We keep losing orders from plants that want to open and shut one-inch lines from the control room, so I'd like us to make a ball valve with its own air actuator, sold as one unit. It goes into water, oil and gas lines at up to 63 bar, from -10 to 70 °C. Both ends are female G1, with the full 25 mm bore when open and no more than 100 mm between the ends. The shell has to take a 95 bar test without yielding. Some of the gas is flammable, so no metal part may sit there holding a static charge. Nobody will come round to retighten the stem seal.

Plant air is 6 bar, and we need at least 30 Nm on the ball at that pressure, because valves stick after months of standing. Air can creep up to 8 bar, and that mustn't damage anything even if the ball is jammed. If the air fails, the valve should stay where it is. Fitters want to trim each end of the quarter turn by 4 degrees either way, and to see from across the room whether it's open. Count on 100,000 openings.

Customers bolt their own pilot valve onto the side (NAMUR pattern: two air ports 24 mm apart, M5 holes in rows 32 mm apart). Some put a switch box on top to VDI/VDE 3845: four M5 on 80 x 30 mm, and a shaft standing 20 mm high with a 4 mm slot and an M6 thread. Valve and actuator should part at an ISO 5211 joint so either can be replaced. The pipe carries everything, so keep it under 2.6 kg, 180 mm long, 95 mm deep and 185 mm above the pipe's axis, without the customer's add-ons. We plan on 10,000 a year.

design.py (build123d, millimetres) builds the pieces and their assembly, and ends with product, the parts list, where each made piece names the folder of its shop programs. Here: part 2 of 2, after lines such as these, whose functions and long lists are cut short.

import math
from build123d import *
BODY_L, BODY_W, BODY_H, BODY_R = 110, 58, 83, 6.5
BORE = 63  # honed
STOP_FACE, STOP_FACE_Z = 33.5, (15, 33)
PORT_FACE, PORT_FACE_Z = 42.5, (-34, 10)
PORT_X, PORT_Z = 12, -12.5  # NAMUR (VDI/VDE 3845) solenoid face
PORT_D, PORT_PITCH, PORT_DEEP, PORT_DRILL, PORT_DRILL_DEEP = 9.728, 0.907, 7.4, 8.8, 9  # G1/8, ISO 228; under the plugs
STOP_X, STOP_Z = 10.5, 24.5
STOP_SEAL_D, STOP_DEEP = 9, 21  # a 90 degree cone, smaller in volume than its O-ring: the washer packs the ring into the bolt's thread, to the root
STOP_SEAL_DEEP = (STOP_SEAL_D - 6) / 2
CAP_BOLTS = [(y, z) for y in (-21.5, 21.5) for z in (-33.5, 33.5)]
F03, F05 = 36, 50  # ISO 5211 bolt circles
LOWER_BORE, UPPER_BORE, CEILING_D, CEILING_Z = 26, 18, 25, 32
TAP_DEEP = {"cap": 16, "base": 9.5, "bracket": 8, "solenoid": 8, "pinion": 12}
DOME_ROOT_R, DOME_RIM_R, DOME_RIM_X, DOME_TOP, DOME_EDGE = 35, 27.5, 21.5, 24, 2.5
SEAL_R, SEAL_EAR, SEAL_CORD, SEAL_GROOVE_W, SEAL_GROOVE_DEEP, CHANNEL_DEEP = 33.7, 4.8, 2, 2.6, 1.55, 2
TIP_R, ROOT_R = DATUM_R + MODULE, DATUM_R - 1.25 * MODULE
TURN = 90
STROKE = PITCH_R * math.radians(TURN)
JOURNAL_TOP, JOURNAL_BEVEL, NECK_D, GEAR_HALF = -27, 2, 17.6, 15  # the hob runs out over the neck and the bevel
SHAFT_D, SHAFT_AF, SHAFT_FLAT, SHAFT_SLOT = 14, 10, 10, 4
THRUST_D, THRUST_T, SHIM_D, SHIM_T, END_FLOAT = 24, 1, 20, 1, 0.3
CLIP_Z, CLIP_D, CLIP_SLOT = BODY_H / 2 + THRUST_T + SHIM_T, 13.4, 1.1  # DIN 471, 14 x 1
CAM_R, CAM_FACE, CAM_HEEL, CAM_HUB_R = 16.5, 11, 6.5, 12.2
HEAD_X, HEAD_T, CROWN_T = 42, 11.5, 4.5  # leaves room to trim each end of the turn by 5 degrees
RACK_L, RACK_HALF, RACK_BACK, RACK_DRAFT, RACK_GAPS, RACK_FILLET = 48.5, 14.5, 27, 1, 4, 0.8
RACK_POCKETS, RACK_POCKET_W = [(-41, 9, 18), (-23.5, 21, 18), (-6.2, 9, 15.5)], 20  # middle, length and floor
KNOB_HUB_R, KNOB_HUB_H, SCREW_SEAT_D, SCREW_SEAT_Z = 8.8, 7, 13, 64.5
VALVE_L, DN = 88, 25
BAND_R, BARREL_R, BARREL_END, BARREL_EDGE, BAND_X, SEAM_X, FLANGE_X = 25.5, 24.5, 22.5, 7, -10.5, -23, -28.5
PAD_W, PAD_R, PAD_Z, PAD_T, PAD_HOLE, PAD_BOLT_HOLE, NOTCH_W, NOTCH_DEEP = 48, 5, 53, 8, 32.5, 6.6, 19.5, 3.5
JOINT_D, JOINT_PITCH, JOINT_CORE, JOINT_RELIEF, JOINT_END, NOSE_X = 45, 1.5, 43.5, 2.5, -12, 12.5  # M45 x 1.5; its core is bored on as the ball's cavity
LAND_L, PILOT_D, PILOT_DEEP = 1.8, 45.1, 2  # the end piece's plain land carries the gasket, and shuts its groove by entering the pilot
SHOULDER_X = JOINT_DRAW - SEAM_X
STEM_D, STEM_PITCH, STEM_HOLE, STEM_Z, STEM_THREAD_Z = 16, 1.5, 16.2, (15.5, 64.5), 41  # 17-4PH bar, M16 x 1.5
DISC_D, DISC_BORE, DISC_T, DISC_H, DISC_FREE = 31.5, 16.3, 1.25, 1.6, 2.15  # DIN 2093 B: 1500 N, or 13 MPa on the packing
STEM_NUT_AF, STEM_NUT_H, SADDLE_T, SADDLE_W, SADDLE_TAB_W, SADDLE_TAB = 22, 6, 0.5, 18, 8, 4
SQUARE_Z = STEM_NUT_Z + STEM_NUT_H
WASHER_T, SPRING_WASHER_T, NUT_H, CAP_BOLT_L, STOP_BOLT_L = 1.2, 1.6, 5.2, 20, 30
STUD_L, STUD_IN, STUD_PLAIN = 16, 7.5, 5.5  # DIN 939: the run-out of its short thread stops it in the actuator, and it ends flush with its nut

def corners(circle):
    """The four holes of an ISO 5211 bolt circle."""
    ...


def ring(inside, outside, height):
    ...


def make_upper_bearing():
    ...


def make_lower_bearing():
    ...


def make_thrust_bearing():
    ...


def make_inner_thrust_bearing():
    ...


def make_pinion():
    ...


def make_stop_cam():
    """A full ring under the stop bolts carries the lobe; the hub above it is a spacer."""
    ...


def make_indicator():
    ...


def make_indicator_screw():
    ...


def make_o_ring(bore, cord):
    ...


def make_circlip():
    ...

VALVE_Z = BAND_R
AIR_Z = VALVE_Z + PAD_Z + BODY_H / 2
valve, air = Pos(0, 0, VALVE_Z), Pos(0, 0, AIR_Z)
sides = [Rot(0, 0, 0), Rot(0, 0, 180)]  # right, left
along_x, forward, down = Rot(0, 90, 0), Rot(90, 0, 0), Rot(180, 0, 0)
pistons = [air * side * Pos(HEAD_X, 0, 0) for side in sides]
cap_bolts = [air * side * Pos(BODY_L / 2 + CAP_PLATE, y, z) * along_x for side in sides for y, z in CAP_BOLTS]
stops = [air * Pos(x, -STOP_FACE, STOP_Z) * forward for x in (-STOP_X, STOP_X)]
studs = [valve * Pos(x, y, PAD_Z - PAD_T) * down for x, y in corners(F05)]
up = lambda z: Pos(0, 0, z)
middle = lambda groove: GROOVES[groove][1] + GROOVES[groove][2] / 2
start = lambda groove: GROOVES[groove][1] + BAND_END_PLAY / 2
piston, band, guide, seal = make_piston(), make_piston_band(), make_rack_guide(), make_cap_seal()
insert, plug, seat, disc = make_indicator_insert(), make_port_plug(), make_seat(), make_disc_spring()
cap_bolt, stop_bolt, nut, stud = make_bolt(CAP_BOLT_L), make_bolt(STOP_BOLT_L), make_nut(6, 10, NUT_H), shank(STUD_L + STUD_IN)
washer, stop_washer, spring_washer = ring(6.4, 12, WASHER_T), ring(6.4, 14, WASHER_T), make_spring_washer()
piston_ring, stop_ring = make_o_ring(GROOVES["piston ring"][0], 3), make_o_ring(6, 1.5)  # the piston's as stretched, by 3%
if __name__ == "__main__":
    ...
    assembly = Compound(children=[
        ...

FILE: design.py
        *[air * Plane.YZ.offset(x * (BODY_L + SEAL_GROOVE_DEEP) / 2).location * seal for x in (1, -1)],  # Cap seal
        *[place * up(WASHER_T) * cap_bolt for place in cap_bolts],  # Cap bolt
        *[place * washer for place in cap_bolts + studs],  # Washer
        *[place * piston for place in pistons],  # Piston
        *[place * along_x * up(middle("piston ring")) * piston_ring for place in pistons],  # Piston O-ring
        *[place * along_x * up(start("piston band")) * band for place in pistons],  # Piston band
        *[place * Pos(RACK_POCKETS[0][0], -RACK_BACK, 0) * forward * guide for place in pistons],  # Rack guide
        air * make_pinion(),  # Pinion-1
        air * up(middle("lower ring")) * make_o_ring(22.5, 2),  # Lower O-ring-1
        air * up(middle("upper ring")) * make_o_ring(15.5, 1.5),  # Upper O-ring-1
        air * up(start("lower bearing")) * make_lower_bearing(),  # Lower bearing-1
        air * up(start("upper bearing")) * make_upper_bearing(),  # Upper bearing-1
        air * up(GEAR_HALF) * make_stop_cam(),  # Stop cam-1
        air * up(CEILING_Z - THRUST_T) * make_inner_thrust_bearing(),  # Inner thrust bearing-1
        air * up(BODY_H / 2) * make_thrust_bearing(),  # Thrust bearing-1
        air * up(CLIP_Z - SHIM_T) * ring(SHAFT_D + 0.06, SHIM_D, SHIM_T),  # Thrust washer-1
        air * up(CLIP_Z) * make_circlip(),  # Circlip-1
        *[place * up(CAM_FACE + STOP_BOLT_L - STOP_FACE) * Rot(0, 0, a) * stop_bolt for place, a in zip(stops, (30, 0))],  # Stop bolt
        *[place * up(-STOP_SEAL_DEEP / 5) * stop_ring for place in stops],  # Stop O-ring
        *[place * stop_washer for place in stops],  # Stop washer
        *[place * up(WASHER_T) * Rot(0, 0, 15) * nut for place in stops],  # Stop nut
        air * make_indicator(),  # Indicator-1
        *[air * side * insert for side in sides],  # Indicator insert
        air * up(SCREW_SEAT_Z) * make_indicator_screw(),  # Indicator screw-1
        *[air * Pos(x, -PORT_FACE, PORT_Z) * forward * plug for x in (-PORT_X, PORT_X)],  # Port plug
        *[place * up(STUD_L - PAD_T) * stud for place in studs],  # Stud
        *[place * up(WASHER_T) * spring_washer for place in studs],  # Spring washer
        *[place * up(WASHER_T + SPRING_WASHER_T) * nut for place in studs],  # Mounting nut
    ])

    def made(name, material, finish, **more):
        return {name: {"folder": name.lower().replace(" ", "_"), "material": material, "finish": finish, **more}}

    def bought(name, what, finish="stainless steel", material="stainless steel 304", **more):
        return {name: {"bought": what, "finish": finish, "material": material, **more}}

    def copies(name, first, last=None):
        return [f"{name}-{k}" for k in (range(first, last + 1) if last else range(1, first + 1))]

    def thread(male, d, pitch, a, b):
        return {"male": male, "d": d, "pitch": pitch, "from": a, "to": b}

    def put(names, way, travel, **more):
        return {"put": [names] if isinstance(names, str) else names, "from": way, "travel": travel, **more}

    RIGHT, LEFT, FRONT, BACK, ABOVE, BELOW = [1, 0, 0], [-1, 0, 0], [0, -1, 0], [0, 1, 0], [0, 0, 1], [0, 0, -1]
    STEEL, ACETAL, NBR = "stainless steel 316", "acetal (POM)", {"finish": "black rubber", "material": "rubber NBR"}
    RATIO, THRUST = STROKE / TURN, round(0.8 * math.pi * BORE**2 / 4)  # mm a degree; newtons on one piston at 8 bar

    product = {
        "name": "Pneumatic ball valve DN25 PN63",
        "yearly": 10000,
        "pieces": {
            **made("Valve body", STEEL, "stainless steel", threads=[thread(False, JOINT_D, JOINT_PITCH, [SEAM_X + PILOT_DEEP, 0, 0], [-NOSE_X, 0, 0])]),
            **made("End piece", STEEL, "stainless steel", threads=[thread(True, JOINT_D, JOINT_PITCH, [NOSE_X, 0, 0], [SHOULDER_X - LAND_L - JOINT_RELIEF, 0, 0])]),
            **made("Body gasket", "PTFE", "white plastic"),
            **made("Seat", "PTFE", "white plastic"),
            **made("Ball", "stainless steel 2205", "polished stainless steel"),
            **made("Stem", "stainless steel 17-4PH", "stainless steel", threads=[thread(True, STEM_D, STEM_PITCH, [0, 0, STEM_THREAD_Z], [0, 0, SQUARE_Z])]),
            **made("Stem washer", "PTFE", "white plastic"),
            **made("Packing cone", "PTFE", "white plastic"),
            **made("Packing ring", "PTFE", "white plastic"),
            **made("Gland", "stainless steel 304", "stainless steel"),
            **made("Lock saddle", "stainless steel 304", "stainless steel", flexible=True),
            **made("Actuator body", "aluminium 6063-T6", "#9a9288 anodised aluminium", threads=[
                *[thread(False, 6, 1, [x, -STOP_FACE + STOP_SEAL_DEEP, STOP_Z], [x, STOP_DEEP - STOP_FACE, STOP_Z]) for x in (-STOP_X, STOP_X)],
                *[thread(False, 6, 1, [x, y, -BODY_H / 2], [x, y, TAP_DEEP["base"] - BODY_H / 2]) for x, y in corners(F05)],
                *[thread(False, 6, 1, [x * BODY_L / 2, y, z], [x * (BODY_L / 2 - TAP_DEEP["cap"]), y, z]) for x in (-1, 1) for y, z in CAP_BOLTS]]),
            **made("Right cap", "aluminium A380", "#f4500a paint"),
            **made("Left cap", "aluminium A380", "#f4500a paint"),
            **made("Cap seal", "rubber NBR", "black rubber"),
            **made("Piston", "aluminium A380", "#6f7072 anodised aluminium"),
            **made("Piston band", ACETAL, "black plastic", flexible=True),
            **made("Rack guide", ACETAL, "black plastic"),
            **made("Pinion", "alloy steel 42CrMo4", "nickel"),
            **made("Lower bearing", ACETAL, "white plastic", flexible=True),
            **made("Upper bearing", ACETAL, "white plastic", flexible=True),
            **made("Thrust bearing", ACETAL, "white plastic"),
            **made("Inner thrust bearing", ACETAL, "white plastic"),
            **made("Stop cam", "sintered steel", "blackened steel"),
            **made("Indicator", "ABS", "black plastic"),
            **made("Indicator insert", "ABS", "#d9b23c plastic"),
            **made("Port plug", "LDPE", "#e02a22 plastic"),
            **bought("Ball contact", "antistatic spring plunger 3 x 4, smooth sleeve with collar", material=STEEL, grams=0.2),
            **bought("Body contact", "antistatic spring plunger 3 x 4, smooth sleeve with collar, pressed in", material=STEEL, grams=0.2),
            **bought("Disc spring", f"disc spring DIN 2093 B, {DISC_D} x {DISC_BORE} x {DISC_T}, {DISC_FREE} high when free", material="stainless spring steel 301", grams=5.6),
            **bought("Stem nut", f"thin nut with small hexagon M{STEM_D}x{STEM_PITCH}, {STEM_NUT_AF} x {STEM_NUT_H}", grams=10, threads=[thread(False, STEM_D, STEM_PITCH, [0, 0, 0], [0, 0, STEM_NUT_H])]),
            **bought("Cap bolt", f"ISO4017 M6x{CAP_BOLT_L}"),
            **bought("Washer", "plain washer M6, NF E 25-514 narrow, 6.4 x 12 x 1.2", grams=0.75),
            **bought("Piston O-ring", "O-ring 56 x 3, NBR 70", grams=1.6, **NBR),
            **bought("Lower O-ring", "ORING 22.5x2", **NBR),
            **bought("Upper O-ring", "ORING 15.5x1.5", **NBR),
            **bought("Stop O-ring", "ORING 6x1.5", **NBR),
            **bought("Thrust washer", "shim ring 14 x 20 x 1, DIN 988", grams=1.3),
            **bought("Circlip", "shaft circlip DIN 471 14 x 1, groove 13.4 x 1.1", material="stainless spring steel 301", grams=0.65, flexible=True),
            **bought("Stop bolt", f"ISO4017 M6x{STOP_BOLT_L}"),
            **bought("Stop washer", "plain washer M6, NF E 25-514 medium, 6.4 x 14 x 1.2", grams=1.1),
            **bought("Stop nut", "ISO4032 M6"),
            **bought("Indicator screw", "ISO7045 M6x12"),
            **bought("Stud", f"stud DIN 939 M6x{STUD_L}", grams=4.2, threads=[
                thread(True, 6, 1, [0, 0, 0], [0, 0, STUD_PLAIN - STUD_L]), thread(True, 6, 1, [0, 0, -STUD_L], [0, 0, -STUD_L - STUD_IN])]),
            **bought("Spring washer", "spring lock washer M6, DIN 127 B, 6.5 x 11.8 x 1.6", material="stainless spring steel 301", grams=0.85),
            **bought("Mounting nut", "ISO4032 M6"),
        },

        "bodies": {
            "frame": ["Valve body-1"],
            "drive": ["Pinion-1", "Lower O-ring-1", "Upper O-ring-1", "Lower bearing-1", "Upper bearing-1", "Stop cam-1", "Thrust washer-1",
                      "Circlip-1", "Indicator-1", *copies("Indicator insert", 2), "Indicator screw-1", "Stem-1", "Ball-1", "Ball contact-1",
                      "Body contact-1", "Gland-1", *copies("Disc spring", 2), "Stem nut-1", "Lock saddle-1"],
            **{f"{side} piston": [f"{name}-{k}" for name in ("Piston", "Piston O-ring", "Piston band", "Rack guide")]
               for k, side in ((1, "right"), (2, "left"))},
            "plug A": ["Port plug-1"], "plug B": ["Port plug-2"],
        },
        "joins": [["Ball contact-1", "Stem-1", "press"], ["Body contact-1", "Stem-1", "press"], ["Lock saddle-1", "Stem nut-1", "clamp"],
                  *[[copy, "Indicator-1", "snap"] for copy in copies("Indicator insert", 2)]],
        "joints": [
            {"name": "valve", "type": "hinge", "on": "frame", "moves": "drive", "at": [0, 0, AIR_Z], "axis": ABOVE, "range": [-TURN, 0]},
            *[{"name": f"{side} stroke", "type": "slide", "on": "frame", "moves": f"{side} piston", "at": [way[0] * HEAD_X, 0, AIR_Z],
               "axis": way, "range": [-STROKE, 0]} for side, way in (("right", RIGHT), ("left", LEFT))],
            *[{"name": f"unplug {port}", "type": "slide", "on": "frame", "moves": f"plug {port}", "at": [x, -PORT_FACE, AIR_Z + PORT_Z],
               "axis": FRONT, "range": [0, 20], "loose": True} for port, x in (("A", -PORT_X), ("B", PORT_X))],
        ],
        "couples": [{"follows": f"{side} stroke", "drive": "valve", "ratio": RATIO, "between": [f"Piston-{k}", "Pinion-1"]}
                    for k, side in ((1, "right"), (2, "left"))],

        # Each stop bolt trims its end by 5 degrees either way and is locked by its nut; both stand as set
        "stops": [{"joint": "valve", "at": 0, "between": ["Stop cam-1", "Stop bolt-1"]},
                  {"joint": "valve", "at": -TURN, "between": ["Stop cam-1", "Stop bolt-2"]}],
        "order": [
            {"put": ["Valve body-1"]},
            put("Seat-1", LEFT, 50),
            {"group": "stem", "steps": [{"put": ["Stem-1"]}, put("Ball contact-1", BELOW, 10), put("Body contact-1", RIGHT, 10), put("Stem washer-1", ABOVE, 45)]},
            {"put": ["@stem"], "path": [[0, 0, -35], [-50, 0, 0]]},  # enters lying down, and is tilted upright into its recess
            put("Ball-1", LEFT, 50, turn={"at": [0, 0, VALVE_Z], "axis": ABOVE, "angle": -TURN}),  # slides on shut; the stem turns with it
            {"group": "end", "steps": [{"put": ["End piece-1"]}, put("Seat-2", RIGHT, 15), put("Body gasket-1", RIGHT, 15)]},
            put("@end", LEFT, 30),  # screwed home to its shoulder, with thread locker
            *[put(copy, ABOVE, 45) for copy in ("Packing cone-1", "Packing ring-1", "Gland-1", *copies("Disc spring", 2), "Stem nut-1", "Lock saddle-1")],
            {"group": "actuator", "steps": [
                {"put": ["Actuator body-1"]},
                *[{"put": [copy], "path": [[0, 0, -8], [80, 0, 0]]} for copy in ("Inner thrust bearing-1", "Stop cam-1")],
                {"group": "pinion", "steps": [{"put": ["Pinion-1"]}, put("Lower O-ring-1", BELOW, 15), put("Lower bearing-1", BELOW, 15),
                                              put("Upper O-ring-1", ABOVE, 35), put("Upper bearing-1", ABOVE, 35)]},
                put("@pinion", BELOW, 110),
                *[put(copy, ABOVE, 25) for copy in ("Thrust bearing-1", "Thrust washer-1", "Circlip-1")],
                # Both pistons are drawn in together, by turning the pinion
                *[step for k, way, back in ((1, RIGHT, FRONT), (2, LEFT, BACK)) for step in (
                    {"group": f"piston {k}", "steps": [{"put": [f"Piston-{k}"]}, put(f"Piston O-ring-{k}", way, 20),
                                                       put(f"Piston band-{k}", way, 20), put(f"Rack guide-{k}", back, 10)]},
                    put(f"@piston {k}", way, 70))],
                *[step for k in (1, 2) for step in (
                    {"group": f"stop {k}", "steps": [{"put": [f"Stop bolt-{k}"]}, *[put(f"Stop {name}-{k}", BACK, 35) for name in ("nut", "washer", "O-ring")]]},
                    put(f"@stop {k}", FRONT, 35))],
                *[step for k, cap, way in ((1, "Right cap-1", RIGHT), (2, "Left cap-1", LEFT)) for step in (
                    {"group": f"cap {k}", "steps": [{"put": [cap]}, put(f"Cap seal-{k}", [-way[0], 0, 0], 10)]},
                    put(f"@cap {k}", way, 20), put(copies("Washer", 4 * k - 3, 4 * k), way, 25), put(copies("Cap bolt", 4 * k - 3, 4 * k), way, 40))],
                put(copies("Stud", 4), BELOW, 15)]},
            put("@actuator", ABOVE, 30),
            *[{"put": [f"{name}-{first + k}"], "path": [[0, 0, -10], [0, 2 * y, 0]]}
              for k, (x, y) in enumerate(corners(F05)) for name, first in (("Washer", 9), ("Spring washer", 1), ("Mounting nut", 1))],
            put("Indicator-1", ABOVE, 25), put(copies("Indicator insert", 2), ABOVE, 20), put("Indicator screw-1", ABOVE, 20),  # 1 Nm, with a locking patch
            put(copies("Port plug", 2), FRONT, 15),
        ],
        "show": [{"move": {"unplug A": 20, "unplug B": 20}, "seconds": 0.8},
                 *[{"move": {"valve": angle}, "seconds": 1.1} for angle in (-TURN, 0, -TURN, 0)],
                 {"move": {"unplug A": 0, "unplug B": 0}, "seconds": 0.8}],
        "stands": False,
        "mounted": ["Valve body-1", "End piece-1"],
        "spec": {
            "size": [BODY_L + 2 * DOME_TOP, None, None], "grams": 2300,
            "mates": [["Valve body-1", "G1"], ["End piece-1", "G1"], ["Actuator body-1", "G1/8"], ["Actuator body-1", f"PCD {F05}"]],
            "work": [{"drive": "valve", "by": "fluid", "out": "right stroke", "travel": STROKE}],
            "loads": [{"in": "Valve body-1", "bar": 63}, {"in": "End piece-1", "bar": 63}, {"in": "Actuator body-1", "bar": 8},
                      *[{"joint": f"{side} stroke", "newtons": THRUST} for side in ("right", "left")]],
            "flows": [
                {"of": "water", "bar": 63, "in": [2 - VALVE_L / 2, 0, VALVE_Z], "out": [VALVE_L / 2 - 2, 0, VALVE_Z],
                 "open": {"valve": 0}, "shut": {"valve": -TURN}, "bore": DN},
                *[{"of": "air", "bar": 8, "in": [x, PORT_DEEP - PORT_FACE, AIR_Z + PORT_Z], "out": [room, 0, AIR_Z], "bore": 1.5}
                  for x, room in ((-PORT_X, TIP_R + 5), (PORT_X, BODY_L / 2 + 10), (PORT_X, -BODY_L / 2 - 10))]],
        },
    }
